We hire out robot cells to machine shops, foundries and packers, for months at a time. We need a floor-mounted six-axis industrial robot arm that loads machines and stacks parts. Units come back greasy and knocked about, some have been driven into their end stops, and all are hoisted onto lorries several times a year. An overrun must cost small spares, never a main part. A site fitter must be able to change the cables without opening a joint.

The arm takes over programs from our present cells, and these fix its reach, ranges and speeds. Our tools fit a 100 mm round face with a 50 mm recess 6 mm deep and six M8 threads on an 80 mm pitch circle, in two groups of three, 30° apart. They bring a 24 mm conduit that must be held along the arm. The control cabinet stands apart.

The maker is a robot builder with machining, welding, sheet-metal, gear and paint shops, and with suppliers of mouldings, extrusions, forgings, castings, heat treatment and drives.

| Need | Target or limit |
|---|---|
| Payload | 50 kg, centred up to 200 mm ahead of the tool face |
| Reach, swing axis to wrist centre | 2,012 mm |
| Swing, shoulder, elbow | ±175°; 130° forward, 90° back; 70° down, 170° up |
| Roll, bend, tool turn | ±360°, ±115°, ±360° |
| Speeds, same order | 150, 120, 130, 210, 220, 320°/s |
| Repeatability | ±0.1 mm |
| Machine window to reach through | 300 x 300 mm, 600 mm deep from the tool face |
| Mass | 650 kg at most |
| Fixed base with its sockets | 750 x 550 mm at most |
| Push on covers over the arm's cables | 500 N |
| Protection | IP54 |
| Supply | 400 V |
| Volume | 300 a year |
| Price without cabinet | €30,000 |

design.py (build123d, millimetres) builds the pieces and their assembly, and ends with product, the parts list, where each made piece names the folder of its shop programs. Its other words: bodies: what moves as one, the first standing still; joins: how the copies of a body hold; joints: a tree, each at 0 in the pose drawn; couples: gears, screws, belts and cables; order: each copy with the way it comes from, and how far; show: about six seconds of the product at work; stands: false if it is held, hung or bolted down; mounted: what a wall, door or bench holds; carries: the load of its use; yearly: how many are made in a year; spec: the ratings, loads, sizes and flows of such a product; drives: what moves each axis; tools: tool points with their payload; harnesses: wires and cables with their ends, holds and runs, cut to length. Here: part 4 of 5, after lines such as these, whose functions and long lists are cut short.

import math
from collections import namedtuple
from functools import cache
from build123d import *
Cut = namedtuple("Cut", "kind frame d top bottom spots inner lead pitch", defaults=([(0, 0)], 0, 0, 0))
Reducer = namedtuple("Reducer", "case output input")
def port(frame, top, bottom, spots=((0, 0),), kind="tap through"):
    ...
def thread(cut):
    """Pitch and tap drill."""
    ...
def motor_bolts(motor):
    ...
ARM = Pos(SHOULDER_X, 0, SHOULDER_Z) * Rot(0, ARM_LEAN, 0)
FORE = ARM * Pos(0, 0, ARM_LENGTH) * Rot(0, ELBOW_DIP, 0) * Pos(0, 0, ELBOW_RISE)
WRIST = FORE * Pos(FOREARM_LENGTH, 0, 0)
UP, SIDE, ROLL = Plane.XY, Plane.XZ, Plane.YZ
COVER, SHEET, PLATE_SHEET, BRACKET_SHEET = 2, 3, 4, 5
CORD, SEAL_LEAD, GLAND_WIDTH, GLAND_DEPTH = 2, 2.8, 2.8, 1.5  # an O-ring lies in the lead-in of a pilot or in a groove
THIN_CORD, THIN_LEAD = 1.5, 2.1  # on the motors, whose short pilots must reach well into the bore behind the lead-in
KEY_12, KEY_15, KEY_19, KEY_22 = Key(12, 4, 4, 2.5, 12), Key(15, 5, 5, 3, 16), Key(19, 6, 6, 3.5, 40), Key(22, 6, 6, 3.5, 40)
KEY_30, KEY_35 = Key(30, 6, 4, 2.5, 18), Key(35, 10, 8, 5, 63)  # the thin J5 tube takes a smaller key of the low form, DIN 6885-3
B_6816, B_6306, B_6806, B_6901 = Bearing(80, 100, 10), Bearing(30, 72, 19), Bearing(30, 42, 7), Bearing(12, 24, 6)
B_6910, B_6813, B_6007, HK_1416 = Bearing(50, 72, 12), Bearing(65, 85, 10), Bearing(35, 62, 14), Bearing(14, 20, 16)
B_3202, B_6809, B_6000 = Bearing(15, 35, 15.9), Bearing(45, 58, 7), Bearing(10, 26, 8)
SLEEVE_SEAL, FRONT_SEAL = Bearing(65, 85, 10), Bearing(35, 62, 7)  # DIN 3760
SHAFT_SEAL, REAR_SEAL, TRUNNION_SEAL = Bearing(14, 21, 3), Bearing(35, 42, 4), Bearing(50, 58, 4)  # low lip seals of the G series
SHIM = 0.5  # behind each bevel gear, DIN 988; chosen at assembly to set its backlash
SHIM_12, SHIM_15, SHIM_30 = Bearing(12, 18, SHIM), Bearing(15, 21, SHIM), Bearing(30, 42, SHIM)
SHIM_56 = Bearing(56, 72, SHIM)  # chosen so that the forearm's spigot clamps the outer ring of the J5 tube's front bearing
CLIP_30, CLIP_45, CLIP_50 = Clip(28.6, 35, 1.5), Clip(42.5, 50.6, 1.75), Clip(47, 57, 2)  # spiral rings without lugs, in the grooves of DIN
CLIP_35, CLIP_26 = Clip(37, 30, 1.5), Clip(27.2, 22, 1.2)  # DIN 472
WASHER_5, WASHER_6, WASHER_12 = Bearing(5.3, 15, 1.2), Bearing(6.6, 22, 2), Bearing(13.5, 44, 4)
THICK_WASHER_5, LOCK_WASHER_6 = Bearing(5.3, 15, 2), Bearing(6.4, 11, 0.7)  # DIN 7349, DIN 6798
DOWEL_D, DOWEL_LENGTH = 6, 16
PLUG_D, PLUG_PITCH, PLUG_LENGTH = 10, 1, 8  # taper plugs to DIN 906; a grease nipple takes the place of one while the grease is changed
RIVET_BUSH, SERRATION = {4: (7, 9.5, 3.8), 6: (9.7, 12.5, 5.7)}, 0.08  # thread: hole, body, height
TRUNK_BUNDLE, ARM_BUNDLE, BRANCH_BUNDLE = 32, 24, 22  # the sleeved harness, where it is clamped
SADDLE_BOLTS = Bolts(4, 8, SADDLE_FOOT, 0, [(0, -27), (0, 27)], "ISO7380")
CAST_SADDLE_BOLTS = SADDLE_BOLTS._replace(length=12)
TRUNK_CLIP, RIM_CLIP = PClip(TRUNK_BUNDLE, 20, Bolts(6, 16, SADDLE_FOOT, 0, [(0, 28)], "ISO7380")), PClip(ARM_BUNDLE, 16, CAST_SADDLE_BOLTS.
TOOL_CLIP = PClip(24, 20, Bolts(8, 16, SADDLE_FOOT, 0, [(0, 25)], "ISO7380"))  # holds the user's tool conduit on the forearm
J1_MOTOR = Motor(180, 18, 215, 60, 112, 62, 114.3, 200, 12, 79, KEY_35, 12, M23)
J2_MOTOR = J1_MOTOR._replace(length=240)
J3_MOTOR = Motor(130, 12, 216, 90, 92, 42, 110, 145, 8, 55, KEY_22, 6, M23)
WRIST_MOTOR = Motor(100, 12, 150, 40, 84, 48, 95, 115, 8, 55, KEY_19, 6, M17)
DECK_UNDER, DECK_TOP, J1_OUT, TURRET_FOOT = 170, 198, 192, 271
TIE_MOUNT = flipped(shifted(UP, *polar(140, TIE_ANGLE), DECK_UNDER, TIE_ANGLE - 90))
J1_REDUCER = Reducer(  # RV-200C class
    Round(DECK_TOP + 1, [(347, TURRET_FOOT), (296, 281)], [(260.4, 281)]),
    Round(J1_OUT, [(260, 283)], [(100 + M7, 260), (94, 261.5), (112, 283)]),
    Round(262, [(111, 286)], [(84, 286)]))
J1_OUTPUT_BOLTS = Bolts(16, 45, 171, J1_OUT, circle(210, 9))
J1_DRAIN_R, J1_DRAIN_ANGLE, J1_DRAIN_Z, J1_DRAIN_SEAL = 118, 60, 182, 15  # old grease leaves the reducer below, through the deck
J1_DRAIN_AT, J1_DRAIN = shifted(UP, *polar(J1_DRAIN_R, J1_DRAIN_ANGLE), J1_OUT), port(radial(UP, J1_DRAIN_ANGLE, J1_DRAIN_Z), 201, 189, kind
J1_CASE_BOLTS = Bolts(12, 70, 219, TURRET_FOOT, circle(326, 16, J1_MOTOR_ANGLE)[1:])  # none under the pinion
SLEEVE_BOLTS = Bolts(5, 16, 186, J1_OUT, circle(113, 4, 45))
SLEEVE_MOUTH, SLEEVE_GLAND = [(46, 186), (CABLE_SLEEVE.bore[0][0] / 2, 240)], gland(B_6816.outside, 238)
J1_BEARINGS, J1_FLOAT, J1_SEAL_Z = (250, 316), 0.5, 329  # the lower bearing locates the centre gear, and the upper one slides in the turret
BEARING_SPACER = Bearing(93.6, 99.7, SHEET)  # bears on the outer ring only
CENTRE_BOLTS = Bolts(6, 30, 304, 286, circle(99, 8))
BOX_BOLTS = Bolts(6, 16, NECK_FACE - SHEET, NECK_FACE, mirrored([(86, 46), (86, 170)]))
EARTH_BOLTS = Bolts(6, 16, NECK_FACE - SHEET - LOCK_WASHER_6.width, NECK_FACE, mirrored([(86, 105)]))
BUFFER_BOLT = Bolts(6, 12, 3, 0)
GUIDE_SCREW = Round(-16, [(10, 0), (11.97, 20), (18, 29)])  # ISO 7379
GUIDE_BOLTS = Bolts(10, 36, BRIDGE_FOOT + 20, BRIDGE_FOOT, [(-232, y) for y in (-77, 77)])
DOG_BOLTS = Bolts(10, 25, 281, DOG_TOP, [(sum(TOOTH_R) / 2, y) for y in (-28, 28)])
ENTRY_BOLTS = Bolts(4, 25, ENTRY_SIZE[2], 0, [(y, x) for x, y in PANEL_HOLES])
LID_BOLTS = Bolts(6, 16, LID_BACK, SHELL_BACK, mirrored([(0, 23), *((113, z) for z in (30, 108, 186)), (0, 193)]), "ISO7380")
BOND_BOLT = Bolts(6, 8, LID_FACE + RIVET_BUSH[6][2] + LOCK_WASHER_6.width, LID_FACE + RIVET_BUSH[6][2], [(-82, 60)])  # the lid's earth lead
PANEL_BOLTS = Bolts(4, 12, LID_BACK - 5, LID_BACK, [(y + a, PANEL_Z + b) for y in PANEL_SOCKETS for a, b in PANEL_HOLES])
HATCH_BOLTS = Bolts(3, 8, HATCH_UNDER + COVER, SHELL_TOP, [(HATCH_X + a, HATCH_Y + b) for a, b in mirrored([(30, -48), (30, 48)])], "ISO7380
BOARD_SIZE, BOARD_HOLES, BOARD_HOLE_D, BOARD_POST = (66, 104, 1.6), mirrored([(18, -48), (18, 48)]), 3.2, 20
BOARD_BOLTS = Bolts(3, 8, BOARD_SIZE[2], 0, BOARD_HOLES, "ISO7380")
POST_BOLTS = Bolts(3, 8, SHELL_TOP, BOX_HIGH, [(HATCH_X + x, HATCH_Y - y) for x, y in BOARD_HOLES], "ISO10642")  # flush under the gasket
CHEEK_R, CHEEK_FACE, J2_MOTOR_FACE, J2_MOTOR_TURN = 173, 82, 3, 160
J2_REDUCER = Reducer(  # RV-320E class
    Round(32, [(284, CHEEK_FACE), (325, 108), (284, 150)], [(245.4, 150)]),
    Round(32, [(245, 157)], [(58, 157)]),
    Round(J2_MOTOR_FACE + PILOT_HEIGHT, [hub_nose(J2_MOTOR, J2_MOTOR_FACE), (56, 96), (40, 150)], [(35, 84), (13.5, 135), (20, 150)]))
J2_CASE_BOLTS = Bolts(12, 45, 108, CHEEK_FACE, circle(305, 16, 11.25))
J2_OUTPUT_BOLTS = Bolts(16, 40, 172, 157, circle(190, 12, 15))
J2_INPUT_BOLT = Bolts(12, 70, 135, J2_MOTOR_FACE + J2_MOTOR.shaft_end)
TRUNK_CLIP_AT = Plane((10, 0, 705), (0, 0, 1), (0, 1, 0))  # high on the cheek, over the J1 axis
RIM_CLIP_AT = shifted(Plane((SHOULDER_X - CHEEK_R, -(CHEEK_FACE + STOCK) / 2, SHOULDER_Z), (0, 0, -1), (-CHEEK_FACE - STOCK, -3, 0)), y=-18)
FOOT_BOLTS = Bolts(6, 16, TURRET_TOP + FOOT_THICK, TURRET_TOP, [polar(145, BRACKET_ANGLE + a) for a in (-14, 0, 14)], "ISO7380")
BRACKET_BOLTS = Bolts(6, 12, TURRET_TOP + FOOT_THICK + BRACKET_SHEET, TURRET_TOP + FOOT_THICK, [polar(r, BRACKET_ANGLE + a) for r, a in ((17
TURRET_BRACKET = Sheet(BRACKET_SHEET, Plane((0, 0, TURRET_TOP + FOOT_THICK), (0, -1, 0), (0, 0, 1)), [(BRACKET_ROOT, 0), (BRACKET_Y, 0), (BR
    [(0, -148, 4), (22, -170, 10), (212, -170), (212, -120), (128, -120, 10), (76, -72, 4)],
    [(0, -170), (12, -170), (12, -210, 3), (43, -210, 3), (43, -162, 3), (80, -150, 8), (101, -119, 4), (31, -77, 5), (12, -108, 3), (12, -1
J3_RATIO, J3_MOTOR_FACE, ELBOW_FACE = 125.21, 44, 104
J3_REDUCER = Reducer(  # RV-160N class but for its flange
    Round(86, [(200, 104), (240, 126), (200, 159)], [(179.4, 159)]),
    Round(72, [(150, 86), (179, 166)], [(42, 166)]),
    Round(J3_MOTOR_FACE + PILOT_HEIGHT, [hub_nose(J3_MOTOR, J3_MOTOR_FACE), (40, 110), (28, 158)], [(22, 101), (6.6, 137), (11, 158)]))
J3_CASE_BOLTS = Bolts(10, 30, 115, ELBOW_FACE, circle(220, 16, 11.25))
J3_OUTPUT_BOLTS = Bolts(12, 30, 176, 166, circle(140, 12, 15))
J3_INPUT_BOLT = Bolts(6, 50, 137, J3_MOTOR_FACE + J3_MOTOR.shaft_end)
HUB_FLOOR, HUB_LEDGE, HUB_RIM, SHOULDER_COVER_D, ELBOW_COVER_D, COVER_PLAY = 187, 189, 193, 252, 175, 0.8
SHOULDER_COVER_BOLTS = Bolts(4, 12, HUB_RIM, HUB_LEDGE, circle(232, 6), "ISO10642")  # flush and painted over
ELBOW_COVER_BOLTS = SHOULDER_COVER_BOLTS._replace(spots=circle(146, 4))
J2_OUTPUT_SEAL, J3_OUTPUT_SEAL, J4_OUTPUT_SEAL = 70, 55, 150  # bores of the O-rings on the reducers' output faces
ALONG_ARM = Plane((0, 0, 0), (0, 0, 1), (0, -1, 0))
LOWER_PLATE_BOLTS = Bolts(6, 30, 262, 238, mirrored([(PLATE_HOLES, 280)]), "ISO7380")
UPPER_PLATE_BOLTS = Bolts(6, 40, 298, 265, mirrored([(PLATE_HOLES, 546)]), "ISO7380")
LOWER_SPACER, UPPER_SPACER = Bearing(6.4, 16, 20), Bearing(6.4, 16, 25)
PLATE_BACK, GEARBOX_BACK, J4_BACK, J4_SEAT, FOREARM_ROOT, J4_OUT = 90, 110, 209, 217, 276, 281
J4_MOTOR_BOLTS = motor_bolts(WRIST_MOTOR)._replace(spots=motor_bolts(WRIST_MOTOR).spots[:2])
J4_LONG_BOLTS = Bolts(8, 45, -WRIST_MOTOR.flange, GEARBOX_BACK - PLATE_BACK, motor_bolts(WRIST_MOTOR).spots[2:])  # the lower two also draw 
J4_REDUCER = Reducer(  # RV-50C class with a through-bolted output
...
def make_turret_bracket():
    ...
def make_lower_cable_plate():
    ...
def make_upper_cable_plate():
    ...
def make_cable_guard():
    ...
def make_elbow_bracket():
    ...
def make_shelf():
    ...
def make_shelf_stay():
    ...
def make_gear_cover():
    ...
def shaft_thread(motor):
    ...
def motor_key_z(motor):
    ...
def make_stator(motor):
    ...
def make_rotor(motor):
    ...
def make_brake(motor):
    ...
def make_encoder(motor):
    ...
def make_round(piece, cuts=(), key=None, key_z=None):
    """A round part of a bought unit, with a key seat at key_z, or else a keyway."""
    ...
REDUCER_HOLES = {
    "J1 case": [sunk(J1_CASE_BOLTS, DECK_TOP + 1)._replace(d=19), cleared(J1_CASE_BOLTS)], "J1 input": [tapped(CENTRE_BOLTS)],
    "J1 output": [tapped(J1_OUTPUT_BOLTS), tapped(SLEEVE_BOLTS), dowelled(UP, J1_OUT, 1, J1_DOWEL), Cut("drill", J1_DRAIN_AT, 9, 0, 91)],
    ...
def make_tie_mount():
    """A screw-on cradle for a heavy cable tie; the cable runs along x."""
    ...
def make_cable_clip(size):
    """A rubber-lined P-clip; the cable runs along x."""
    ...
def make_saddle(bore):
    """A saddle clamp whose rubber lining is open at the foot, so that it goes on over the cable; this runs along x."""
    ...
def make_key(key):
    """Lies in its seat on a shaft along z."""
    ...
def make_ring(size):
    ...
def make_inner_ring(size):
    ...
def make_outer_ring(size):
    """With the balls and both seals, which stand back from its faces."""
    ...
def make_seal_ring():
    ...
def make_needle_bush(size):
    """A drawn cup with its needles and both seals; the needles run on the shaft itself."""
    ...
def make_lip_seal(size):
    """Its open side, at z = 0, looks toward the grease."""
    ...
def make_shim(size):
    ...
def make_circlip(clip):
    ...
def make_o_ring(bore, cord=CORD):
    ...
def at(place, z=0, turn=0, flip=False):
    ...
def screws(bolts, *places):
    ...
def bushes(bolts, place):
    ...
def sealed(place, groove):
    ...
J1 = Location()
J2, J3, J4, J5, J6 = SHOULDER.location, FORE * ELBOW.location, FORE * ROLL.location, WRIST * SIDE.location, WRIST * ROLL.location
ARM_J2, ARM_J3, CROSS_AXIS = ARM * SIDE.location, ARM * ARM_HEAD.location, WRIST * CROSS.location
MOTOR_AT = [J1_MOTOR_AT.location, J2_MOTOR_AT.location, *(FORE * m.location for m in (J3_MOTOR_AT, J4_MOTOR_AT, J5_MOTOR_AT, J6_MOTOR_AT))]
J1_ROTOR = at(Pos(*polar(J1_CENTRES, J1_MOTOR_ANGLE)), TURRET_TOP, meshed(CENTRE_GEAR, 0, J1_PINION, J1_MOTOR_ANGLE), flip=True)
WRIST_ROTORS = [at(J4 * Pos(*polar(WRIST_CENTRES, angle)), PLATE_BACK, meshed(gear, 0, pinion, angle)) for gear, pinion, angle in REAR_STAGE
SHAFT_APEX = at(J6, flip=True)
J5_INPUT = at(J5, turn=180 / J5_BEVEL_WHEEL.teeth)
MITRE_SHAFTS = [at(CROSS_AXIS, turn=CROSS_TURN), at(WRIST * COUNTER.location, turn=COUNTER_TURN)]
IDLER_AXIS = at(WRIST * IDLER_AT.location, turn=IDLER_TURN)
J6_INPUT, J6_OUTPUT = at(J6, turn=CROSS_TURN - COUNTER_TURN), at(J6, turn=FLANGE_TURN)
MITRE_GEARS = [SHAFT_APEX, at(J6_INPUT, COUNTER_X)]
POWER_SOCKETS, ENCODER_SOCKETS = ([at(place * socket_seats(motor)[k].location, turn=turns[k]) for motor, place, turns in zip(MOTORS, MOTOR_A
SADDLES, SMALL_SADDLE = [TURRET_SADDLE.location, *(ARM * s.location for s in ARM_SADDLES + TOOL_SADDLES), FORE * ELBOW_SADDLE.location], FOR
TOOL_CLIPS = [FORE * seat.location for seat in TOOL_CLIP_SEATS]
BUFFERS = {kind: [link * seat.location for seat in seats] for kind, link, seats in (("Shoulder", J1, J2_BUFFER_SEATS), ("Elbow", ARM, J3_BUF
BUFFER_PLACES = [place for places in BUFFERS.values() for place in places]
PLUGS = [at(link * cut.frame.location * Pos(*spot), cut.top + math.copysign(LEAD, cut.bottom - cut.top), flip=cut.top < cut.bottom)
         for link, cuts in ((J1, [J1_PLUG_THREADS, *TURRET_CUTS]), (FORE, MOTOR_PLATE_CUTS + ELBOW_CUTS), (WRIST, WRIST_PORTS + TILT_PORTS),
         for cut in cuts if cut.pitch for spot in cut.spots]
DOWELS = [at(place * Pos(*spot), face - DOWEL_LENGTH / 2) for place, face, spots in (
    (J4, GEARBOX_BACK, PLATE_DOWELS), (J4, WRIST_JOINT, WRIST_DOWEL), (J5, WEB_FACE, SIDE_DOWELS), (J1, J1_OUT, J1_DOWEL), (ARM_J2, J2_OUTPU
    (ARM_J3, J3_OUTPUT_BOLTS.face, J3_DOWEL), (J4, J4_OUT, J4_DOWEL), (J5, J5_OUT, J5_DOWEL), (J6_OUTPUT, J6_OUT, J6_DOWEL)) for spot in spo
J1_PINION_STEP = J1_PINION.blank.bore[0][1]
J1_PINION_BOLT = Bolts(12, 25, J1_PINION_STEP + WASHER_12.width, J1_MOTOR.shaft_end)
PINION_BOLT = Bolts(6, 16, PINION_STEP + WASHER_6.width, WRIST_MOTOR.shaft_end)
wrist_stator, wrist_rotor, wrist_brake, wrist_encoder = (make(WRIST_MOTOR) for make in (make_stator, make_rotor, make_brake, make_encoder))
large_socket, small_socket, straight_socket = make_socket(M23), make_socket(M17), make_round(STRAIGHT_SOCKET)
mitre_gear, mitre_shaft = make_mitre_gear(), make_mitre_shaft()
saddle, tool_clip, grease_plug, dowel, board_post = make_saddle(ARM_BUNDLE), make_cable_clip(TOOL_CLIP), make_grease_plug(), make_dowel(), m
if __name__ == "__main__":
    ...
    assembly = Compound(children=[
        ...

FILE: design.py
        J1 * make_round(J1_REDUCER.input, REDUCER_HOLES["J1 input"]),  # J1 reducer input-1
        *screws(J1_OUTPUT_BOLTS, J1),  # J1 output screw
        *screws(J1_CASE_BOLTS, J1),  # J1 case screw
        J1 * make_cable_sleeve(),  # Cable sleeve-1
        sealed(J1, SLEEVE_GLAND),  # Sleeve O-ring-1
        at(J1, J1_BEARINGS[0] - BEARING_SPACER.width) * make_bearing_spacer(),  # Bearing spacer-1
        J1 * make_cable_bush(),  # Cable bush-1
        at(J1_DRAIN_AT.location, -GLAND_DEPTH / 2) * make_o_ring(J1_DRAIN_SEAL),  # Drain O-ring-1
        at(J1, TURRET_FOOT + CORD / 2) * make_o_ring(J1_REDUCER.case.outside[1][0]),  # J1 O-ring-1
        *screws(SLEEVE_BOLTS, J1),  # Sleeve screw
        at(J1, J1_SEAL_Z) * make_lip_seal(SLEEVE_SEAL),  # Sleeve seal-1
        J1 * make_centre_gear(),  # Centre gear-1
        *screws(CENTRE_BOLTS, J1),  # Centre gear screw
        *[at(J1, z) * make_inner_ring(B_6816) for z in J1_BEARINGS],  # Centre bearing inner
        *[at(J1, z) * make_outer_ring(B_6816) for z in J1_BEARINGS],  # Centre bearing outer
        J1 * make_turret(),  # Turret-1
        J1 * make_swivel_dog(),  # Swivel dog-1
        *screws(DOG_BOLTS, J1),  # Dog screw
        *[place * make_shoulder_buffer() for place in BUFFERS["Shoulder"]],  # Shoulder buffer
        *[place * make_elbow_buffer() for place in BUFFERS["Elbow"]],  # Elbow buffer
        *screws(BUFFER_BOLT, *BUFFER_PLACES),  # Buffer screw
        MOTOR_AT[0] * make_stator(J1_MOTOR),  # J1 stator-1
        J1_ROTOR * make_rotor(J1_MOTOR),  # J1 rotor-1
        MOTOR_AT[0] * make_brake(J1_MOTOR),  # J1 brake-1

        MOTOR_AT[0] * make_encoder(J1_MOTOR),  # J1 encoder-1
        *screws(motor_bolts(J1_MOTOR), MOTOR_AT[0]),  # J1 motor screw
        J1_ROTOR * make_j1_pinion(),  # J1 pinion-1
        at(J1_ROTOR, J1_PINION_STEP) * make_ring(WASHER_12),  # J1 pinion washer-1
        *screws(J1_PINION_BOLT, J1_ROTOR),  # J1 pinion screw
        *[at(place, motor_key_z(J1_MOTOR)) * make_key(KEY_35) for place in (J1_ROTOR, MOTOR_AT[1])],  # Main motor key
        *[at(place, THIN_CORD / 2) * make_o_ring(J1_MOTOR.pilot, THIN_CORD) for place in MOTOR_AT[:2]],  # Main motor O-ring
        FOOT_AT.location * make_bracket_foot(),  # Bracket foot-1
        *screws(FOOT_BOLTS, J1),  # Foot screw
        TURRET_BRACKET.plane.location * make_turret_bracket(),  # Turret bracket-1
        *screws(BRACKET_BOLTS, J1),  # Turret bracket screw

        J2 * make_round(J2_REDUCER.case, REDUCER_HOLES["J2 case"]),  # J2 reducer case-1
        ARM_J2 * make_round(J2_REDUCER.output, REDUCER_HOLES["J2 output"]),  # J2 reducer output-1
        at(J2, turn=J2_MOTOR_TURN) * make_round(J2_REDUCER.input, key=KEY_35),  # J2 reducer input-1
        at(J2, CHEEK_FACE - CORD / 2) * make_o_ring(J2_REDUCER.case.outside[0][0]),  # J2 O-ring-1
        *screws(J2_CASE_BOLTS, J2),  # J2 case screw
        *screws(J2_OUTPUT_BOLTS, ARM_J2),  # J2 output screw
        *screws(J2_INPUT_BOLT, J2),  # J2 input screw
        MOTOR_AT[1] * make_stator(J2_MOTOR),  # J2 stator-1
        MOTOR_AT[1] * make_rotor(J2_MOTOR),  # J2 rotor-1
        MOTOR_AT[1] * make_brake(J2_MOTOR),  # J2 brake-1
        MOTOR_AT[1] * make_encoder(J2_MOTOR),  # J2 encoder-1
        *screws(motor_bolts(J2_MOTOR), MOTOR_AT[1]),  # J2 motor screw
        ARM * make_lower_arm(),  # Lower arm-1
        at(ARM_J2, HUB_LEDGE) * make_shoulder_cover(),  # Shoulder cover-1
        at(ARM_J3, HUB_LEDGE) * make_elbow_cover(),  # Elbow cover-1
        *screws(SHOULDER_COVER_BOLTS, ARM_J2),  # Shoulder cover screw
        *screws(ELBOW_COVER_BOLTS, ARM_J3),  # Elbow cover screw
        at(ARM_J2, J2_OUTPUT_BOLTS.face + GLAND_DEPTH / 2) * make_o_ring(J2_OUTPUT_SEAL),  # J2 output O-ring-1
        at(ARM_J3, J3_OUTPUT_BOLTS.face + GLAND_DEPTH / 2) * make_o_ring(J3_OUTPUT_SEAL),  # J3 output O-ring-1
        ARM * ALONG_ARM.location * make_lower_cable_plate(),  # Lower cable plate-1
        ARM * ALONG_ARM.location * make_upper_cable_plate(),  # Upper cable plate-1
        ARM * ALONG_ARM.location * make_cable_guard(),  # Cable guard-1
        *[at(ARM_J2 * Pos(*spot), LOWER_PLATE_BOLTS.face) * make_ring(LOWER_SPACER) for spot in LOWER_PLATE_BOLTS.spots],  # Lower spacer
        *[at(ARM_J2 * Pos(*spot), UPPER_PLATE_BOLTS.face) * make_ring(UPPER_SPACER) for spot in UPPER_PLATE_BOLTS.spots],  # Upper spacer
        *screws(LOWER_PLATE_BOLTS, ARM_J2),  # Lower plate screw
        *screws(UPPER_PLATE_BOLTS, ARM_J2),  # Upper plate screw

        J3 * make_round(J3_REDUCER.case, REDUCER_HOLES["J3 case"]),  # J3 reducer case-1
        ARM_J3 * make_round(J3_REDUCER.output, REDUCER_HOLES["J3 output"]),  # J3 reducer output-1
        at(MOTOR_AT[2], -J3_MOTOR_FACE) * make_round(J3_REDUCER.input, key=KEY_22),  # J3 reducer input-1
        at(J3, ELBOW_FACE - CORD / 2) * make_o_ring(J3_REDUCER.case.outside[0][0]),  # J3 O-ring-1
        *screws(J3_CASE_BOLTS, J3),  # J3 case screw
        *screws(J3_OUTPUT_BOLTS, ARM_J3),  # J3 output screw
        *screws(J3_INPUT_BOLT, J3),  # J3 input screw
        MOTOR_AT[2] * make_stator(J3_MOTOR),  # J3 stator-1
        MOTOR_AT[2] * make_rotor(J3_MOTOR),  # J3 rotor-1
        MOTOR_AT[2] * make_brake(J3_MOTOR),  # J3 brake-1
        MOTOR_AT[2] * make_encoder(J3_MOTOR),  # J3 encoder-1
        at(MOTOR_AT[2], motor_key_z(J3_MOTOR)) * make_key(KEY_22),  # J3 motor key-1
        at(MOTOR_AT[2], THIN_CORD / 2) * make_o_ring(J3_MOTOR.pilot, THIN_CORD),  # J3 motor O-ring-1
        *screws(motor_bolts(J3_MOTOR), MOTOR_AT[2]),  # J3 motor screw
        FORE * make_elbow_housing(),  # Elbow housing-1
        FORE * ELBOW_BRACKET_AT.location * make_elbow_bracket(),  # Elbow bracket-1
        *screws(ELBOW_BRACKET_BOLTS, FORE * ELBOW_BRACKET_AT.location),  # Elbow bracket screw
        FORE * SHELF.plane.location * make_shelf(),  # Shelf-1
        FORE * STAY.plane.location * make_shelf_stay(),  # Shelf stay-1
        *[screw for bolts in SHELF_BOLTS for screw in screws(bolts, FORE * SIDE.location)],  # Shelf screw
        *[screw for bolts in SHELF_STAY_BOLTS for screw in screws(bolts, FORE * SIDE.location)],  # Shelf stay screw
        *[bush for bolts in SHELF_STAY_BOLTS for bush in bushes(bolts, FORE * SIDE.location)],  # Shelf stay bush
        *screws(STAY_BOLTS, J4),  # Stay screw

        J4 * make_round(J4_REDUCER.case, REDUCER_HOLES["J4 case"]),  # J4 reducer case-1
        J4 * make_round(J4_REDUCER.output, REDUCER_HOLES["J4 output"]),  # J4 reducer output-1
        J4 * make_round(J4_REDUCER.input, REDUCER_HOLES["J4 input"]),  # J4 reducer input-1
        at(J4, J4_SEAT - CORD / 2) * make_o_ring(J4_REDUCER.case.outside[0][0]),  # J4 O-ring-1
        at(J4, J4_OUT + GLAND_DEPTH / 2) * make_o_ring(J4_OUTPUT_SEAL),  # J4 output O-ring-1
        *screws(J4_CASE_BOLTS, J4),  # J4 case screw
        *screws(J4_OUTPUT_BOLTS, J4),  # J4 output screw
        J4 * make_centre_tube(),  # Centre tube-1
        sealed(J4, CENTRE_TUBE_GLAND),  # Centre tube O-ring-1
        *screws(CENTRE_TUBE_BOLTS, J4),  # Centre tube screw
        at(J4, J4_GEAR_BEARING) * make_inner_ring(B_6910),  # J4 gear bearing inner-1
        at(J4, J4_GEAR_BEARING) * make_outer_ring(B_6910),  # J4 gear bearing outer-1
        at(J4, J4_GEAR_BEARING - CLIP_50.width) * make_circlip(CLIP_50),  # J4 gear circlip-1
        at(J4, J4_INPUT_BEARING) * make_inner_ring(B_6813),  # J4 input bearing inner-1
        at(J4, J4_INPUT_BEARING) * make_outer_ring(B_6813),  # J4 input bearing outer-1
        J4 * make_j4_gear(),  # J4 gear-1
        *screws(J4_GEAR_BOLTS, J4),  # J4 gear screw
        J4 * make_j5_gear(),  # J5 gear-1
        J4 * make_j6_gear(),  # J6 gear-1
        FORE * make_motor_plate(),  # Motor plate-1
        *screws(PLATE_BOLTS, J4),  # Motor plate screw
        MOTOR_AT[3] * make_pinion_quill(),  # Pinion quill-1
        at(MOTOR_AT[3], PINION_BEARING) * make_inner_ring(B_6007),  # Pinion bearing inner-1
        at(MOTOR_AT[3], PINION_BEARING) * make_outer_ring(B_6007),  # Pinion bearing outer-1
        *[place * wrist_stator for place in MOTOR_AT[3:]],  # Wrist stator
        *[place * wrist_rotor for place in WRIST_ROTORS],  # Wrist rotor
        *[place * wrist_brake for place in MOTOR_AT[3:]],  # Wrist brake
        *[place * wrist_encoder for place in MOTOR_AT[3:]],  # Wrist encoder
        *[at(place, motor_key_z(WRIST_MOTOR)) * make_key(KEY_19) for place in WRIST_ROTORS],  # Wrist motor key
        *[at(place, THIN_CORD / 2) * make_o_ring(WRIST_MOTOR.pilot, THIN_CORD) for place in MOTOR_AT[3:]],  # Wrist motor O-ring
        *[*screws(J4_MOTOR_BOLTS, MOTOR_AT[3]), *screws(motor_bolts(WRIST_MOTOR), *MOTOR_AT[4:])],  # Wrist motor screw
        *screws(J4_LONG_BOLTS, MOTOR_AT[3]),  # Long motor screw
        WRIST_ROTORS[0] * make_j4_pinion(),  # J4 pinion-1
        WRIST_ROTORS[1] * make_j5_pinion(),  # J5 pinion-1
        WRIST_ROTORS[2] * make_j6_pinion(),  # J6 pinion-1
        *[at(place, PINION_STEP) * make_ring(WASHER_6) for place in WRIST_ROTORS],  # Pinion washer
        *screws(PINION_BOLT, *WRIST_ROTORS),  # Pinion screw
        FORE * make_forearm(),  # Forearm-1
        J4 * make_j5_tube(),  # J5 tube-1
        *[at(J4, z) * make_key(KEY_30) for z in TUBE_KEYS],  # Tube key
        at(J4, TUBE_CLIP) * make_circlip(CLIP_30),  # Tube circlip-1
        J4 * make_tube_nut(),  # Tube nut-1
        at(J4, TUBE_BEARING - SEAL_RING.width) * make_seal_ring(),  # Seal ring-1
        at(J4, TUBE_BEARING - SHIM) * make_shim(SHIM_56),  # Spigot shim-1
        at(J4, REAR_BEARING) * make_inner_ring(B_6806),  # Rear tube bearing inner-1
        at(J4, REAR_BEARING) * make_outer_ring(B_6806),  # Rear tube bearing outer-1
        at(J4, TUBE_BEARING) * make_inner_ring(B_6306),  # Front tube bearing inner-1
        at(J4, TUBE_BEARING) * make_outer_ring(B_6306),  # Front tube bearing outer-1
        at(J4, REAR_SEAL_X) * make_lip_seal(REAR_SEAL),  # Rear tube seal-1
        at(J4, FRONT_SEAL_X + FRONT_SEAL.width, flip=True) * make_lip_seal(FRONT_SEAL),  # Front tube seal-1
        *[at(J4, z + n * SHAFT_SEAL.width, flip=n) * make_lip_seal(SHAFT_SEAL) for n, z in enumerate(SHAFT_SEALS)],  # Shaft seal
        J4 * make_j6_shaft(),  # J6 shaft-1
        at(J4, STEADY_X) * make_needle_bush(HK_1416),  # Steady bearing-1
        *[at(J4, z) * make_inner_ring(B_6901) for z in SHAFT_BEARINGS],  # Shaft bearing inner
        *[at(J4, z) * make_outer_ring(B_6901) for z in SHAFT_BEARINGS],  # Shaft bearing outer
        *[place * make_key(KEY_12) for place in (*(at(J4, z) for z in SHAFT_KEYS), at(J6_INPUT, COUNTER_X + MITRE_KEY_Z))],  # Shaft key
        *[at(place, b.seat, flip=b.seat > b.face) * make_ring(WASHER_5) for place, b in zip((J4, J4, J6), (*SHAFT_BOLTS, J6_INPUT_BOLT))],  # Shaft washer
        *[screws(b, place)[0] for place, b in zip((J4, J4, J6), (*SHAFT_BOLTS, J6_INPUT_BOLT))],  # Shaft screw

        WRIST * make_wrist_housing(),  # Wrist housing-1
        at(J4, WRIST_JOINT + CORD / 2) * make_o_ring(B_6306.outside),  # Wrist O-ring-1
        *screws(WRIST_BOLTS, J4),  # Wrist screw
        SHAFT_APEX * make_j5_bevel_pinion(),  # J5 bevel pinion-1
        J5_INPUT * make_j5_bevel_wheel(),  # J5 bevel wheel-1
        at(SHAFT_APEX, J5_BEVEL_PINION.hub.outside[0][1]) * make_shim(SHIM_30),  # Tube shim-1
        *[at(place, gear.hub.outside[0][1]) * make_shim(SHIM_15) for place, gear in zip((*MITRE_SHAFTS, J5_INPUT), (MITRE_SHAFT, MITRE_SHAFT, J5_BEVEL_WHEEL))],  # Wrist gear shim
        *[at(place, MITRE_BACK - SHIM) * make_shim(SHIM_12) for place in MITRE_GEARS],  # Shaft shim
        J5 * make_round(J5_REDUCER.case, REDUCER_HOLES["J5 case"]),  # J5 reducer case-1
        J5 * make_round(J5_REDUCER.output, REDUCER_HOLES["J5 output"]),  # J5 reducer output-1
        J5_INPUT * make_round(J5_REDUCER.input, REDUCER_HOLES["J5 input"], KEY_15, J5_KEY_Z),  # J5 reducer input-1
        at(J5, J5_SEAT - CORD / 2) * make_o_ring(J5_REDUCER.case.outside[0][0]),  # Wrist reducer O-ring-1
        *screws(J5_CASE_BOLTS, J5),  # J5 case screw
        *screws(J5_OUTPUT_BOLTS, J5),  # J5 output screw
        WRIST * make_tilting_body(),  # Tilting body-1
        WRIST * make_side_housing(),  # Side housing-1
        *screws(SIDE_BOLTS, J5),  # Side housing screw
        WRIST * make_wrist_cover(),  # Wrist cover-1
        *screws(WRIST_COVER_BOLTS, J5),  # Wrist cover screw
        CROSS_AXIS * make_trunnion_ring(),  # Trunnion ring-1
        at(CROSS_AXIS, TRUNNION_BOSS[1] + TRUNNION_SEAL.width, flip=True) * make_lip_seal(TRUNNION_SEAL),  # Trunnion seal-1
        at(CROSS_AXIS, TRUNNION) * make_inner_ring(B_6809),  # Trunnion bearing inner-1
        at(CROSS_AXIS, TRUNNION) * make_outer_ring(B_6809),  # Trunnion bearing outer-1
        at(CROSS_AXIS, TRUNNION + B_6809.width) * make_circlip(CLIP_45),  # Trunnion circlip-1
        *[place * mitre_gear for place in MITRE_GEARS],  # Mitre gear
        *[place * mitre_shaft for place in MITRE_SHAFTS],  # Mitre shaft
        *[at(place, CROSS_BEARING) * make_inner_ring(B_3202) for place in MITRE_SHAFTS],  # Mitre bearing inner
        *[at(place, CROSS_BEARING) * make_outer_ring(B_3202) for place in MITRE_SHAFTS],  # Mitre bearing outer
        *[at(place, CROSS_CLIP) * make_circlip(CLIP_35) for place in MITRE_SHAFTS],  # Mitre circlip
        MITRE_SHAFTS[0] * make_wrist_spur_gear(),  # Wrist spur gear-1
        MITRE_SHAFTS[1] * make_counter_gear(),  # Counter gear-1
        *[place * make_key(KEY_15) for place in (*(at(shaft, SPUR_KEY_Z) for shaft in MITRE_SHAFTS), at(J5_INPUT, J5_KEY_Z))],  # Wrist gear key
        *[at(place, b.seat, flip=b.seat > b.face) * make_ring(WASHER_6) for place, b in zip((*MITRE_SHAFTS, J5), (SPUR_BOLT, SPUR_BOLT, J5_INPUT_BOLT))],  # Wrist gear washer
        *[*screws(SPUR_BOLT, *MITRE_SHAFTS), *screws(J5_INPUT_BOLT, J5)],  # Wrist gear screw
        IDLER_AXIS * make_idler_gear(),  # Idler gear-1
        IDLER_AXIS * make_idler_pin(),  # Idler pin-1
        at(IDLER_AXIS, IDLER_BEARING) * make_inner_ring(B_6000),  # Idler bearing inner-1
        at(IDLER_AXIS, IDLER_BEARING) * make_outer_ring(B_6000),  # Idler bearing outer-1
        at(IDLER_AXIS, IDLER_GROOVE[1]) * make_circlip(CLIP_26),  # Idler circlip-1
        at(IDLER_AXIS, IDLER_GROOVE[1]) * make_ring(THICK_WASHER_5),  # Idler washer-1
        *screws(IDLER_BOLT, IDLER_AXIS),  # Idler screw
        at(CROSS_AXIS, CASE_FACE) * make_gear_cover(),  # Gear cover-1
        *screws(GEAR_COVER_BOLTS, CROSS_AXIS),  # Gear cover screw
        J6 * make_round(J6_REDUCER.case, REDUCER_HOLES["J6 case"]),  # J6 reducer case-1
        J6_OUTPUT * make_round(J6_REDUCER.output, REDUCER_HOLES["J6 output"]),  # J6 reducer output-1
        J6_INPUT * make_round(J6_REDUCER.input, REDUCER_HOLES["J6 input"], KEY_12, COUNTER_X + MITRE_KEY_Z),  # J6 reducer input-1
        at(J6, J6_SEAT - CORD / 2) * make_o_ring(J6_REDUCER.case.outside[0][0]),  # Wrist reducer O-ring-2
        *screws(J6_CASE_BOLTS, J6),  # J6 case screw
        J6_OUTPUT * make_tool_flange(),  # Tool flange-1
        *screws(FLANGE_BOLTS, J6_OUTPUT),  # Flange screw
        J6_OUTPUT * make_flange_cap(),  # Flange cap-1
        sealed(J6_OUTPUT, FLANGE_GLAND),  # Flange cap O-ring-1

        POWER_SOCKETS[0] * large_socket,  # J1 power socket-1
        POWER_SOCKETS[1] * large_socket,  # J2 power socket-1
        POWER_SOCKETS[2] * large_socket,  # J3 power socket-1
        POWER_SOCKETS[3] * straight_socket,  # J4 power socket-1
        POWER_SOCKETS[4] * small_socket,  # J5 power socket-1
        POWER_SOCKETS[5] * small_socket,  # J6 power socket-1
        ENCODER_SOCKETS[0] * small_socket,  # J1 encoder socket-1
        ENCODER_SOCKETS[1] * straight_socket,  # J2 encoder socket-1
        ENCODER_SOCKETS[2] * small_socket,  # J3 encoder socket-1
        ENCODER_SOCKETS[3] * straight_socket,  # J4 encoder socket-1
        ENCODER_SOCKETS[4] * small_socket,  # J5 encoder socket-1
        ENCODER_SOCKETS[5] * small_socket,  # J6 encoder socket-1
        *[place * saddle for place in SADDLES],  # Saddle
        SMALL_SADDLE * make_saddle(BRANCH_BUNDLE),  # Small saddle-1
        TIE_MOUNT.location * make_tie_mount(),  # Tie mount-1
        TRUNK_CLIP_AT.location * make_cable_clip(TRUNK_CLIP),  # Cable clip-1
        *screws(TRUNK_CLIP.bolt, TRUNK_CLIP_AT.location),  # Clip screw
        RIM_CLIP_AT.location * make_cable_clip(RIM_CLIP),  # Rim clip-1
        *[place * tool_clip for place in TOOL_CLIPS],  # Tool clip
        *screws(TOOL_CLIP.bolt, *TOOL_CLIPS),  # Tool clip screw
        *screws(SADDLE_BOLTS, *SADDLES),  # Saddle screw
        *[*screws(CAST_SADDLE_BOLTS, TIE_MOUNT.location, SMALL_SADDLE), *screws(RIM_CLIP.bolt, RIM_CLIP_AT.location)],  # Clamp screw
        *[place * grease_plug for place in PLUGS],  # Grease plug
        *[place * dowel for place in DOWELS],  # Dowel
    ])


# ---------------------------------------------------------------- product

ORANGE, DARK, MOTOR_BLACK = "#ff5a1f paint", "#5a403a paint", "#38221e paint"
IRON, ALLOY, GEAR_STEEL, SHEET_STEEL = "ductile iron", "aluminium A356", "case-hardening steel 16MnCr5", "steel DC01"
MADE = [
    (IRON, ORANGE, ["Base", "Turret", "Lower arm", "Elbow housing"]),
    (ALLOY, ORANGE, ["Forearm", "Wrist housing", "Tilting body", "Side housing", "Wrist cover"]),
    ("aluminium 6061-T6", ORANGE, ["Motor plate"]),
    ("aluminium 6061-T6", "aluminium", ["Pinion quill"]),
    ("aluminium 5052-H32", ORANGE, ["Shoulder cover", "Elbow cover"]),
    ("alloy steel 42CrMo4", ORANGE, ["Stop bridge", "Swivel dog"]),
    ("steel C45", "steel", ["Cable sleeve", "Centre tube", "Idler pin"]),
    ("alloy steel 42CrMo4", "steel", ["J5 tube", "Tube nut"]),
    ("hardened shaft steel", "steel", ["J6 shaft"]),
    ("alloy steel 42CrMo4", "phosphated steel", ["Tool flange"]),
    ("acetal (POM)", "#85706b plastic", ["Flange cap", "Cable bush"]),
    ("foam", "black rubber", ["Lid gasket", "Hatch gasket"]),
    (GEAR_STEEL, "steel", ["Centre gear", "J1 pinion", "J4 pinion", "J5 pinion", "J6 pinion", "J4 gear", "J5 gear", "J6 gear", "Wrist spur gear", "Idler gear", "Counter gear",
                           "J5 bevel pinion", "J5 bevel wheel", "Mitre gear", "Mitre shaft", "Trunnion ring"]),
    (SHEET_STEEL, ORANGE, ["Connector box", "Box shell", "Box lid", "Battery hatch", "Gear cover"]),
    (SHEET_STEEL, DARK, ["Shelf", "Shelf stay"]),
    ("structural steel S355", DARK, ["Lower cable plate", "Upper cable plate", "Cable guard"]),
    ("mild steel S235", "steel", ["Bearing spacer"]),
    ("mild steel S235", ORANGE, ["Swivel buffer", "Shoulder buffer", "Elbow buffer"]),
    ("mild steel S235", DARK, ["Bracket foot", "Turret bracket", "Elbow bracket"]),
    ("FR4", "green", ["Encoder board"])]

# Screws are of class 12.9 (button heads 10.9) and set in thread locker; motor plate and gear cover lie on flange sealant
# Each kind of screw: its sizes, and how many such sets there are
SCREWS = {
    "Box": (BOX_BOLTS, 1), "Earth": (EARTH_BOLTS, 1), "Bond": (BOND_BOLT, 1), "Entry": (ENTRY_BOLTS, 1), "Lid": (LID_BOLTS, 1), "Panel": (PANEL_BOLTS, 1), "Hatch": (HATCH_BOLTS, 1),
    "Board": (BOARD_BOLTS, 1), "Post": (POST_BOLTS, 1), "J1 output": (J1_OUTPUT_BOLTS, 1), "J1 case": (J1_CASE_BOLTS, 1), "Sleeve": (SLEEVE_BOLTS, 1), "Centre gear": (CENTRE_BOLTS, 1),
    "J1 motor": (motor_bolts(J1_MOTOR), 1), "J1 pinion": (J1_PINION_BOLT, 1), "Foot": (FOOT_BOLTS, 1), "Turret bracket": (BRACKET_BOLTS, 1),
    "J2 case": (J2_CASE_BOLTS, 1), "J2 output": (J2_OUTPUT_BOLTS, 1), "J2 input": (J2_INPUT_BOLT, 1), "J2 motor": (motor_bolts(J2_MOTOR), 1),
    "Lower plate": (LOWER_PLATE_BOLTS, 1), "Upper plate": (UPPER_PLATE_BOLTS, 1), "Shoulder cover": (SHOULDER_COVER_BOLTS, 1), "Elbow cover": (ELBOW_COVER_BOLTS, 1),
    "Dog": (DOG_BOLTS, 1), "Buffer": (BUFFER_BOLT, len(BUFFER_PLACES)), "Centre tube": (CENTRE_TUBE_BOLTS, 1), "Long motor": (J4_LONG_BOLTS, 1),
    "J3 case": (J3_CASE_BOLTS, 1), "J3 output": (J3_OUTPUT_BOLTS, 1), "J3 input": (J3_INPUT_BOLT, 1), "J3 motor": (motor_bolts(J3_MOTOR), 1),
    "Elbow bracket": (ELBOW_BRACKET_BOLTS, 1), "Shelf": (SHELF_BOLTS[0], 2), "Shelf stay": (SHELF_STAY_BOLTS[0], 2), "Stay": (STAY_BOLTS, 1),
    "J4 case": (J4_CASE_BOLTS, 1), "J4 output": (J4_OUTPUT_BOLTS, 1), "J4 gear": (J4_GEAR_BOLTS, 1), "Motor plate": (PLATE_BOLTS, 1),
    "Wrist motor": (J4_MOTOR_BOLTS, 5), "Pinion": (PINION_BOLT, 3), "Shaft": (J6_INPUT_BOLT, 3), "Wrist": (WRIST_BOLTS, 1),
    "J5 case": (J5_CASE_BOLTS, 1), "J5 output": (J5_OUTPUT_BOLTS, 1), "Side housing": (SIDE_BOLTS, 1), "Wrist cover": (WRIST_COVER_BOLTS, 1), "Wrist gear": (SPUR_BOLT, 3),
    "Idler": (IDLER_BOLT, 1), "Gear cover": (GEAR_COVER_BOLTS, 1), "J6 case": (J6_CASE_BOLTS, 1), "Flange": (FLANGE_BOLTS, 1), "Saddle": (SADDLE_BOLTS, 6), "Clamp": (RIM_CLIP.bolt, 5), "Clip": (TRUNK_CLIP.bolt, 1),
    "Tool clip": (TOOL_CLIP.bolt, len(FOREARM_PADS))}
BUSHES = {"Lid": "Box shell-1", "Panel": "Box lid-1", "Bond": "Box lid-1", "Shelf stay": "Shelf stay-1"}  # screws that go into rivet bushes, and the sheet that holds these
PAINTED_SCREWS = ("J2 case", "J3 case", "J4 case", "J6 case", "Wrist", "Gear cover", "Hatch", "Shoulder cover", "Elbow cover")
SERVOS = {  # name, motor, grams
    "J1": ("AC servo motor 4 kW 400 V 10 A 19 N m at 2000 rpm, 3450 at most, frame 180, with 24 V spring brake of 30 N m and 17-bit multi-turn encoder", J1_MOTOR, 24000),
    "J2": ("AC servo motor 5 kW 400 V 12 A 32 N m at 1500 rpm, 3000 at most, frame 180, with 24 V spring brake of 72 N m and 17-bit multi-turn encoder", J2_MOTOR, 29000),
    "J3": ("AC servo motor 3 kW 400 V 7.5 A 14.3 N m at 2000 rpm, 3000 at most, frame 130, with 24 V spring brake of 25 N m and 17-bit multi-turn encoder", J3_MOTOR, 14000),
    "Wrist": ("AC servo motor 1.5 kW 400 V 4 A 4.8 N m at 3000 rpm, 5000 at most, frame 100, with 24 V spring brake of 8 N m and 17-bit multi-turn encoder", WRIST_MOTOR, 6000)}
REDUCERS = {  # name, grams of case, output and input. Ratings and main sizes are those of their classes
    "J1": ("hollow cycloidal reducer 34.86:1, 1960 N m, with main bearings and seals (RV-200C class)", (22000, 31000, 700)),
    "J2": ("cycloidal reducer 141:1, 3136 N m, with main bearings, seal and input gear (RV-320E class)", (16000, 28000, 1400)),
    "J3": ("cycloidal reducer 125.21:1, 1600 N m, with main bearings, seal and input gear (RV-160N class)", (5500, 15500, 600)),
    "J4": ("hollow cycloidal reducer 32.54:1, 490 N m, with seals and main bearings for a moment of 1764 N m (RV-50C class)", (6600, 8000, 1000)),
    "J5": ("high-torque strain wave reducer size 40, 80:1, 268 N m, 675 at start and stop, with input shaft, crossed-roller bearing and seals", (2700, 1700, 600)),
    "J6": ("high-torque strain wave reducer size 32, 80:1, 153 N m, 395 at start and stop, with input shaft, crossed-roller bearing and seals", (1900, 950, 350))}
BEARINGS = {"Centre": "deep-groove ball bearing 6816, 80x100x10", "Rear tube": "deep-groove ball bearing 6806, 30x42x7", "Front tube": "deep-groove ball bearing 6306, 30x72x19",
            "J4 gear": "deep-groove ball bearing 6910, 50x72x12", "J4 input": "deep-groove ball bearing 6813, 65x85x10", "Pinion": "deep-groove ball bearing 6007 C3, 35x62x14",
            "Shaft": "BEARING 6901", "Trunnion": "deep-groove ball bearing 6809, 45x58x7", "Mitre": "double-row angular ball bearing 3202, 15x35x15.9", "Idler": "BEARING 6000"}
PANEL_NAME = "heavy-duty bulkhead socket size 16 B IP65, with crimp insert 40 + leading PE, 16 A 500 V, and screen clamp"
SEALS = {"Sleeve": SLEEVE_SEAL, "Rear tube": REAR_SEAL, "Front tube": FRONT_SEAL, "Shaft": SHAFT_SEAL, "Trunnion": TRUNNION_SEAL}
SHIMS = {"Tube": SHIM_30, "Spigot": SHIM_56, "Wrist gear": SHIM_15, "Shaft": SHIM_12}
KEYS = {"Main motor": KEY_35, "J3 motor": KEY_22, "Wrist motor": KEY_19, "Tube": KEY_30, "Shaft": KEY_12, "Wrist gear": KEY_15}
WASHERS = {"J1 pinion": WASHER_12, "Pinion": WASHER_6, "Shaft": WASHER_5, "Wrist gear": WASHER_6, "Idler": THICK_WASHER_5}
CIRCLIPS = {"Tube": "spiral circlip for a groove DIN 471 30x1.5", "Trunnion": "spiral circlip for a groove DIN 471 45x1.75", "J4 gear": "spiral circlip for a groove DIN 471 50x2",
            "Mitre": "circlip DIN 472 35x1.5", "Idler": "circlip DIN 472 26x1.2"}
THIN_O_RINGS = {"Main motor": J1_MOTOR.pilot, "J3 motor": J3_MOTOR.pilot, "Wrist motor": WRIST_MOTOR.pilot}
O_RINGS = {**{name: reducer.case.outside[0][0] for name, reducer in (("J2", J2_REDUCER), ("J3", J3_REDUCER), ("J4", J4_REDUCER), ("Wrist reducer", J5_REDUCER))},
           "J1": J1_REDUCER.case.outside[1][0], "J2 output": J2_OUTPUT_SEAL, "J3 output": J3_OUTPUT_SEAL, "J4 output": J4_OUTPUT_SEAL, "Wrist": B_6306.outside,
           "Sleeve": SLEEVE_GLAND[0], "Drain": J1_DRAIN_SEAL, "Centre tube": CENTRE_TUBE_GLAND[0], "Flange cap": FLANGE_GLAND[0]}


def point(place, x=0, y=0, z=0):
    return [round(v, 4) for v in (place * Pos(x, y, z)).position]


def way(place, x=0, y=0, z=0):
    return [round(v, 7) for v in (place * Pos(x, y, z)).position - place.position]


def threads(cuts, male=False):
    return [{"male": male, "d": cut.d, "pitch": thread(cut)[0], "from": point(cut.frame.location, *spot, cut.top), "to": point(cut.frame.location, *spot, cut.bottom)}
            for cut in cuts if cut.kind.startswith("tap") for spot in cut.spots]


def some(name, *numbers):
    return [f"{name}-{n}" for n in numbers or [1]]


def one(*names):
    return [f"{name}-1" for name in names]


def bolted(*kinds):
    return [f"{kind} screw-{n + 1}" for kind in kinds for n in range(len(SCREWS[kind][0].spots) * SCREWS[kind][1])]


def bushes_of(kind):
    return [copy.replace("screw", "bush") for copy in bolted(kind)]


def frame_of(motor, n=1):
    axis = f"J{n + 3}" if motor == "Wrist" else motor
    return [*(f"{motor} {part}-{n}" for part in ("stator", "brake", "encoder")), *one(f"{axis} power socket", f"{axis} encoder socket")]


def unit(joint):
    return [f"{joint} reducer {part}-1" for part in Reducer._fields]


def rings(name, n=1):
    return [f"{name} bearing inner-{n}", f"{name} bearing outer-{n}"]


def saddle_screws(*numbers):
    return some("Saddle screw", *(2 * n - k for n in numbers for k in (1, 0)))


def put(copies, direction=(0, 0, 1), travel=60):
    return {"put": [copies] if isinstance(copies, str) else copies, "from": list(direction), "travel": travel}


def slip(copies, *moves):
    return {"put": [copies] if isinstance(copies, str) else copies, "path": [list(move) for move in moves]}


def buffered(kind, screws_before):
    """Each buffer, and then its screw."""
    return [put(copy, way(place, z=1), 70) for n, place in enumerate(BUFFERS[kind], 1) for copy in (f"{kind} buffer-{n}", f"Buffer screw-{screws_before + n}")]


def group(name, *order):
    return {"group": name, "steps": list(order)}


MADE_THREADS = {"J5 tube": threads([TUBE_THREAD], male=True), "Tube nut": threads([TUBE_THREAD])}
PIECES = {
    **{name: {"folder": name.lower().replace(" ", "_"), "material": material, "finish": finish, **({"threads": MADE_THREADS[name]} if name in MADE_THREADS else {})}
       for material, finish, names in MADE for name in names},
    **{f"{kind} screw": {"bought": f"{b.standard} M{b.size}x{b.length}", "finish": ORANGE if kind in PAINTED_SCREWS else "blackened steel"} for kind, (b, _) in SCREWS.items()},
    **{f"{kind} {part}": {"bought": name, "material": material, "finish": finish, "grams": round(share * grams), "threads": tapping}
       for kind, (name, motor, grams) in SERVOS.items() for part, material, finish, share, tapping in (
           ("stator", "steel", MOTOR_BLACK, 0.55, []), ("rotor", "steel", "steel", 0.25, threads([shaft_thread(motor)])),
           ("brake", "steel", MOTOR_BLACK, 0.16, []), ("encoder", "aluminium", MOTOR_BLACK, 0.04, []))},
    **{f"{joint} reducer {part}": {"bought": name, "material": "steel", "finish": ORANGE if part == "case" or (joint, part) == ("J6", "output") else "steel", "grams": mass,
                                   "threads": threads(REDUCER_HOLES.get(f"{joint} {part}", []))} for joint, (name, grams) in REDUCERS.items() for part, mass in zip(Reducer._fields, grams)},
    **{f"{kind} bearing {ring}": {"bought": name, "material": "steel", "finish": "steel"} for kind, name in BEARINGS.items() for ring in ("inner", "outer")},
    **{f"{kind} key": {"bought": f"parallel key DIN 6885 A {k.width}x{k.height}x{k.length}", "material": "steel", "finish": "steel"} for kind, k in KEYS.items()},
    **{f"{kind} washer": {"bought": f"wide steel washer {w.bore}x{w.outside}x{w.width}", "material": "steel", "finish": "steel"} for kind, w in WASHERS.items()},
    **{f"{kind} circlip": {"bought": name, "material": "spring steel", "finish": "blackened steel", "flexible": True} for kind, name in CIRCLIPS.items()},
    **{f"{kind} O-ring": {"bought": f"ORING {bore:g}x{cord}", "material": "rubber NBR"} for kinds, cord in ((O_RINGS, CORD), (THIN_O_RINGS, THIN_CORD)) for kind, bore in kinds.items()},
    **{f"{kind} seal": {"bought": f"radial shaft seal {s.bore}x{s.outside}x{s.width}", "material": "rubber NBR", "finish": "black rubber"} for kind, s in SEALS.items()},
    **{f"{kind} shim": {"bought": f"shim washer DIN 988 {s.bore}x{s.outside}x{s.width}", "material": "steel", "finish": "steel"} for kind, s in SHIMS.items()},
    **{f"{kind} spacer": {"bought": f"spacer sleeve {s.bore}x{s.outside}x{s.width}", "material": "steel", "finish": "blackened steel"} for kind, s in (("Lower", LOWER_SPACER), ("Upper", UPPER_SPACER))},
    **{f"J{n} {use} socket": {"bought": SERVOS[kind][0], "material": "zinc", "finish": MOTOR_BLACK, "grams": 50}
       for n, kind in enumerate(("J1", "J2", "J3", "Wrist", "Wrist", "Wrist"), 1) for use in ("power", "encoder")},
    **{f"{kind} bush": {"bought": f"knurled rivet bush M{size} for {SHEET} mm sheet", "material": "steel", "finish": "zinc steel", "threads": threads([Cut("tap", UP, size, 0, SHEET + RIVET_BUSH[size][2])])}
       for kind in BUSHES for size in [SCREWS[kind][0].size]},
    "Seal ring": {"bought": "hardened and plunge-ground inner ring IR {}x{}x{}".format(*SEAL_RING), "material": "steel", "finish": "steel"},
    "Steady bearing": {"bought": "drawn-cup needle bearing HK 1416 2RS, 14x20x16, sealed and greased", "material": "steel", "finish": "steel", "grams": 13},
    "Earth lock washer": {"bought": "serrated lock washer DIN 6798 A 6.4", "material": "spring steel", "finish": "zinc steel"},
    "Entry frame": {"bought": "split cable entry frame IP54 for a cut-out of size 16 B, with gasket and twelve slit, strain-relieving grommets", "material": "PA6", "finish": "black plastic", "grams": 90},
    "Tie mount": {"bought": "screw-on mount for a heavy cable tie", "material": "PA6", "finish": "black plastic"},
    "Bridge screw": {"bought": "shoulder screw ISO 7379 12x20, M10", "material": "steel", "finish": ORANGE, "threads": threads([Cut("tap", UP, GUIDE_BOLTS.size, 0, GUIDE_SCREW.start)], male=True)},
    "Panel socket": {"bought": PANEL_NAME, "material": "aluminium", "finish": "grey paint", "grams": 130},
    "Panel insert": {"bought": PANEL_NAME, "material": "PC", "finish": "light grey plastic", "grams": 110},
    "Board post": {"bought": f"hexagon spacer M3x{BOARD_POST}, tapped through", "material": "brass", "finish": "brass", "threads": threads([Cut("tap", UP, 3, BOARD_POST, 0)])},
    **{name: {"bought": f"rubber-lined steel {kind} {bore} mm", "material": "steel", "finish": DARK, "grams": grams}
       for name, kind, bore, grams in (("Saddle", "cable saddle clamp", ARM_BUNDLE, 70), ("Small saddle", "cable saddle clamp", BRANCH_BUNDLE, 70),
                                       ("Cable clip", "P-clip", TRUNK_BUNDLE, 40), ("Rim clip", "P-clip", ARM_BUNDLE, 20), ("Tool clip", "wide P-clip", TOOL_CLIP.bore, 30))},
    "Grease plug": {"bought": f"taper screw plug DIN 906 M{PLUG_D}x{PLUG_PITCH}", "material": "steel", "finish": "blackened steel", "threads": threads([port(UP, 0, -PLUG_LENGTH)], male=True)},
    "Dowel": {"bought": f"ISO2338 {DOWEL_D}x{DOWEL_LENGTH}"}}

BODIES = {
    "base": one("Base"),
    "turret": [*one("Turret", "J1 reducer case", "Sleeve seal", "Bracket foot", "Turret bracket", "J2 reducer case", "J2 O-ring", "Saddle"), "Centre bearing outer-2", *frame_of("J1"), *frame_of("J2"),
               *bolted("J1 case", "J1 motor", "Foot", "Turret bracket", "J2 case", "J2 motor"), *some("Main motor O-ring", 1, 2),
               *saddle_screws(1), "Clamp screw-5", *one("Cable clip", "Clip screw", "Rim clip", "J1 O-ring", "Cable bush", "Swivel dog"), *bolted("Dog"), *some("Grease plug", 1, 2, 3, 4),
               *some("Shoulder buffer", 1, 2, 3, 4), *some("Buffer screw", 1, 2, 3, 4)],
    "lower arm": [*one("Lower arm", "J2 reducer output", "J3 reducer output", "Shoulder cover", "Elbow cover", "Lower cable plate", "Upper cable plate", "Cable guard"),
                  *bolted("J2 output", "J3 output", "Lower plate", "Upper plate"), *some("Lower spacer", 1, 2), *some("Upper spacer", 1, 2),
                  *some("Saddle", 2, 3, 4, 5), *saddle_screws(2, 3, 4, 5), *some("Elbow buffer", 1, 2), *some("Buffer screw", 5, 6),
                  *one("J2 output O-ring", "J3 output O-ring"), *bolted("Shoulder cover", "Elbow cover"), *some("Dowel", 7, 8), *some("Grease plug", 13, 14)],
    "elbow": [*one("Elbow housing", "J3 reducer case", "J3 O-ring", "J3 motor O-ring", "Elbow bracket", "Shelf", "Shelf stay", "J4 reducer case", "J4 O-ring", "Motor plate",
                   "Pinion quill", "Pinion bearing outer"), *frame_of("J3"),
              *(copy for n in (1, 2, 3) for copy in (*frame_of("Wrist", n), f"Wrist motor O-ring-{n}")),
              *bolted("J3 case", "J3 motor", "Elbow bracket", "Shelf", "Shelf stay", "Stay", "J4 case", "Motor plate", "Wrist motor", "Long motor"),
              *bushes_of("Shelf stay"), "Saddle-6", *saddle_screws(6), "Small saddle-1", *some("Clamp screw", 3, 4), *some("Grease plug", 5, 6, 7, 8), *some("Dowel", 1, 2)],
    "forearm": [*one("Forearm", "J4 reducer output", "J4 output O-ring", "Wrist housing", "Wrist O-ring", "Front tube bearing outer", "J5 reducer case", "Wrist reducer O-ring", "Trunnion bearing inner",
                     "Trunnion circlip", "Trunnion ring", "Mitre bearing outer", "Mitre circlip", "Centre tube", "Centre tube O-ring", "J4 gear bearing inner", "J4 gear circlip",
                     "J4 input bearing outer", "Rear tube bearing outer", "Rear tube seal", "Front tube seal", "Spigot shim"),
                *bolted("J4 output", "Centre tube", "Wrist", "J5 case", "Tool clip"), *some("Tool clip", 1, 2, 3), *some("Dowel", 3, 9), *some("Grease plug", 9, 10)],
    "wrist": [*one("Tilting body", "Side housing", "Wrist cover", "J5 reducer output", "Trunnion bearing outer", "Trunnion seal", "Idler pin", "Idler bearing inner", "Idler washer", "Gear cover", "J6 reducer case"),
              *bolted("J5 output", "Side housing", "Wrist cover", "Idler", "Gear cover", "J6 case"), "Mitre bearing outer-2", "Mitre circlip-2", "Wrist reducer O-ring-2", *some("Dowel", 4, 5, 10), *some("Grease plug", 11, 12)],
    "flange": [*one("Tool flange", "J6 reducer output", "Flange cap", "Flange cap O-ring"), *bolted("Flange"), "Dowel-11"],
    "centre gear": [*one("Centre gear", "J1 reducer input"), *bolted("Centre gear"), *some("Centre bearing inner", 1, 2)],
    "J1 rotor": one("J1 rotor", "J1 pinion", "Main motor key", "J1 pinion washer", "J1 pinion screw"),
    "J2 rotor": [*one("J2 rotor", "J2 reducer input", "J2 input screw"), "Main motor key-2"],
    "J3 rotor": one("J3 rotor", "J3 reducer input", "J3 input screw", "J3 motor key"),
    **{f"J{n + 3} rotor": [f"J{n + 3} pinion-1", *(f"{name}-{n}" for name in ("Wrist rotor", "Wrist motor key", "Pinion washer", "Pinion screw")), *rings("Pinion")[:n == 1]] for n in (1, 2, 3)},
    "J4 input": [*one("J4 gear", "J4 reducer input", "J4 gear bearing outer", "J4 input bearing inner"), *bolted("J4 gear")],
    "J5 tube": [*one("J5 tube", "J5 gear", "J5 bevel pinion", "Rear tube bearing inner", "Front tube bearing inner", "Tube shim", "Tube circlip", "Tube nut", "Seal ring", "Steady bearing"),
                *(f"{name}-{n}" for name in ("Tube key", "Shaft bearing outer", "Shaft seal") for n in (1, 2))],
    "J5 input": [*one("J5 reducer input", "J5 bevel wheel"), "Wrist gear key-3", "Wrist gear washer-3", "Wrist gear screw-3", "Wrist gear shim-3"],
    "J6 shaft": [*one("J6 shaft", "J6 gear", "Mitre gear", "Shaft shim"), *(f"Shaft {name}-{n}" for name in ("bearing inner", "key", "washer", "screw") for n in (1, 2))],
    **{body: [gear, *(f"{name}-{n}" for name in ("Mitre shaft", "Mitre bearing inner", "Wrist gear key", "Wrist gear washer", "Wrist gear screw", "Wrist gear shim"))]
       for body, gear, n in (("cross shaft", "Wrist spur gear-1", 1), ("counter shaft", "Counter gear-1", 2))},
    "idler": one("Idler gear", "Idler bearing outer", "Idler circlip"),
    "J6 input": ["J6 reducer input-1", "Mitre gear-2", "Shaft key-3", "Shaft washer-3", "Shaft screw-3", "Shaft shim-2"]}


def hinge(name, on, moves, place, z, limits=None, pose=0):
    return {"name": name, "type": "hinge", "on": on, "moves": moves, "at": point(place, z=z), "axis": way(place, z=1), **({"range": [v - pose for v in limits]} if limits else {})}


def geared(follows, drive, ratio, follower, driver):
    return {"follows": follows, "drive": drive, "ratio": ratio, "between": [follower, driver]}


def reduced(follows, joint, ratio):
    return {**geared(follows, joint, ratio, f"{joint} reducer input-1", f"{joint} reducer output-1"), "unit": True}
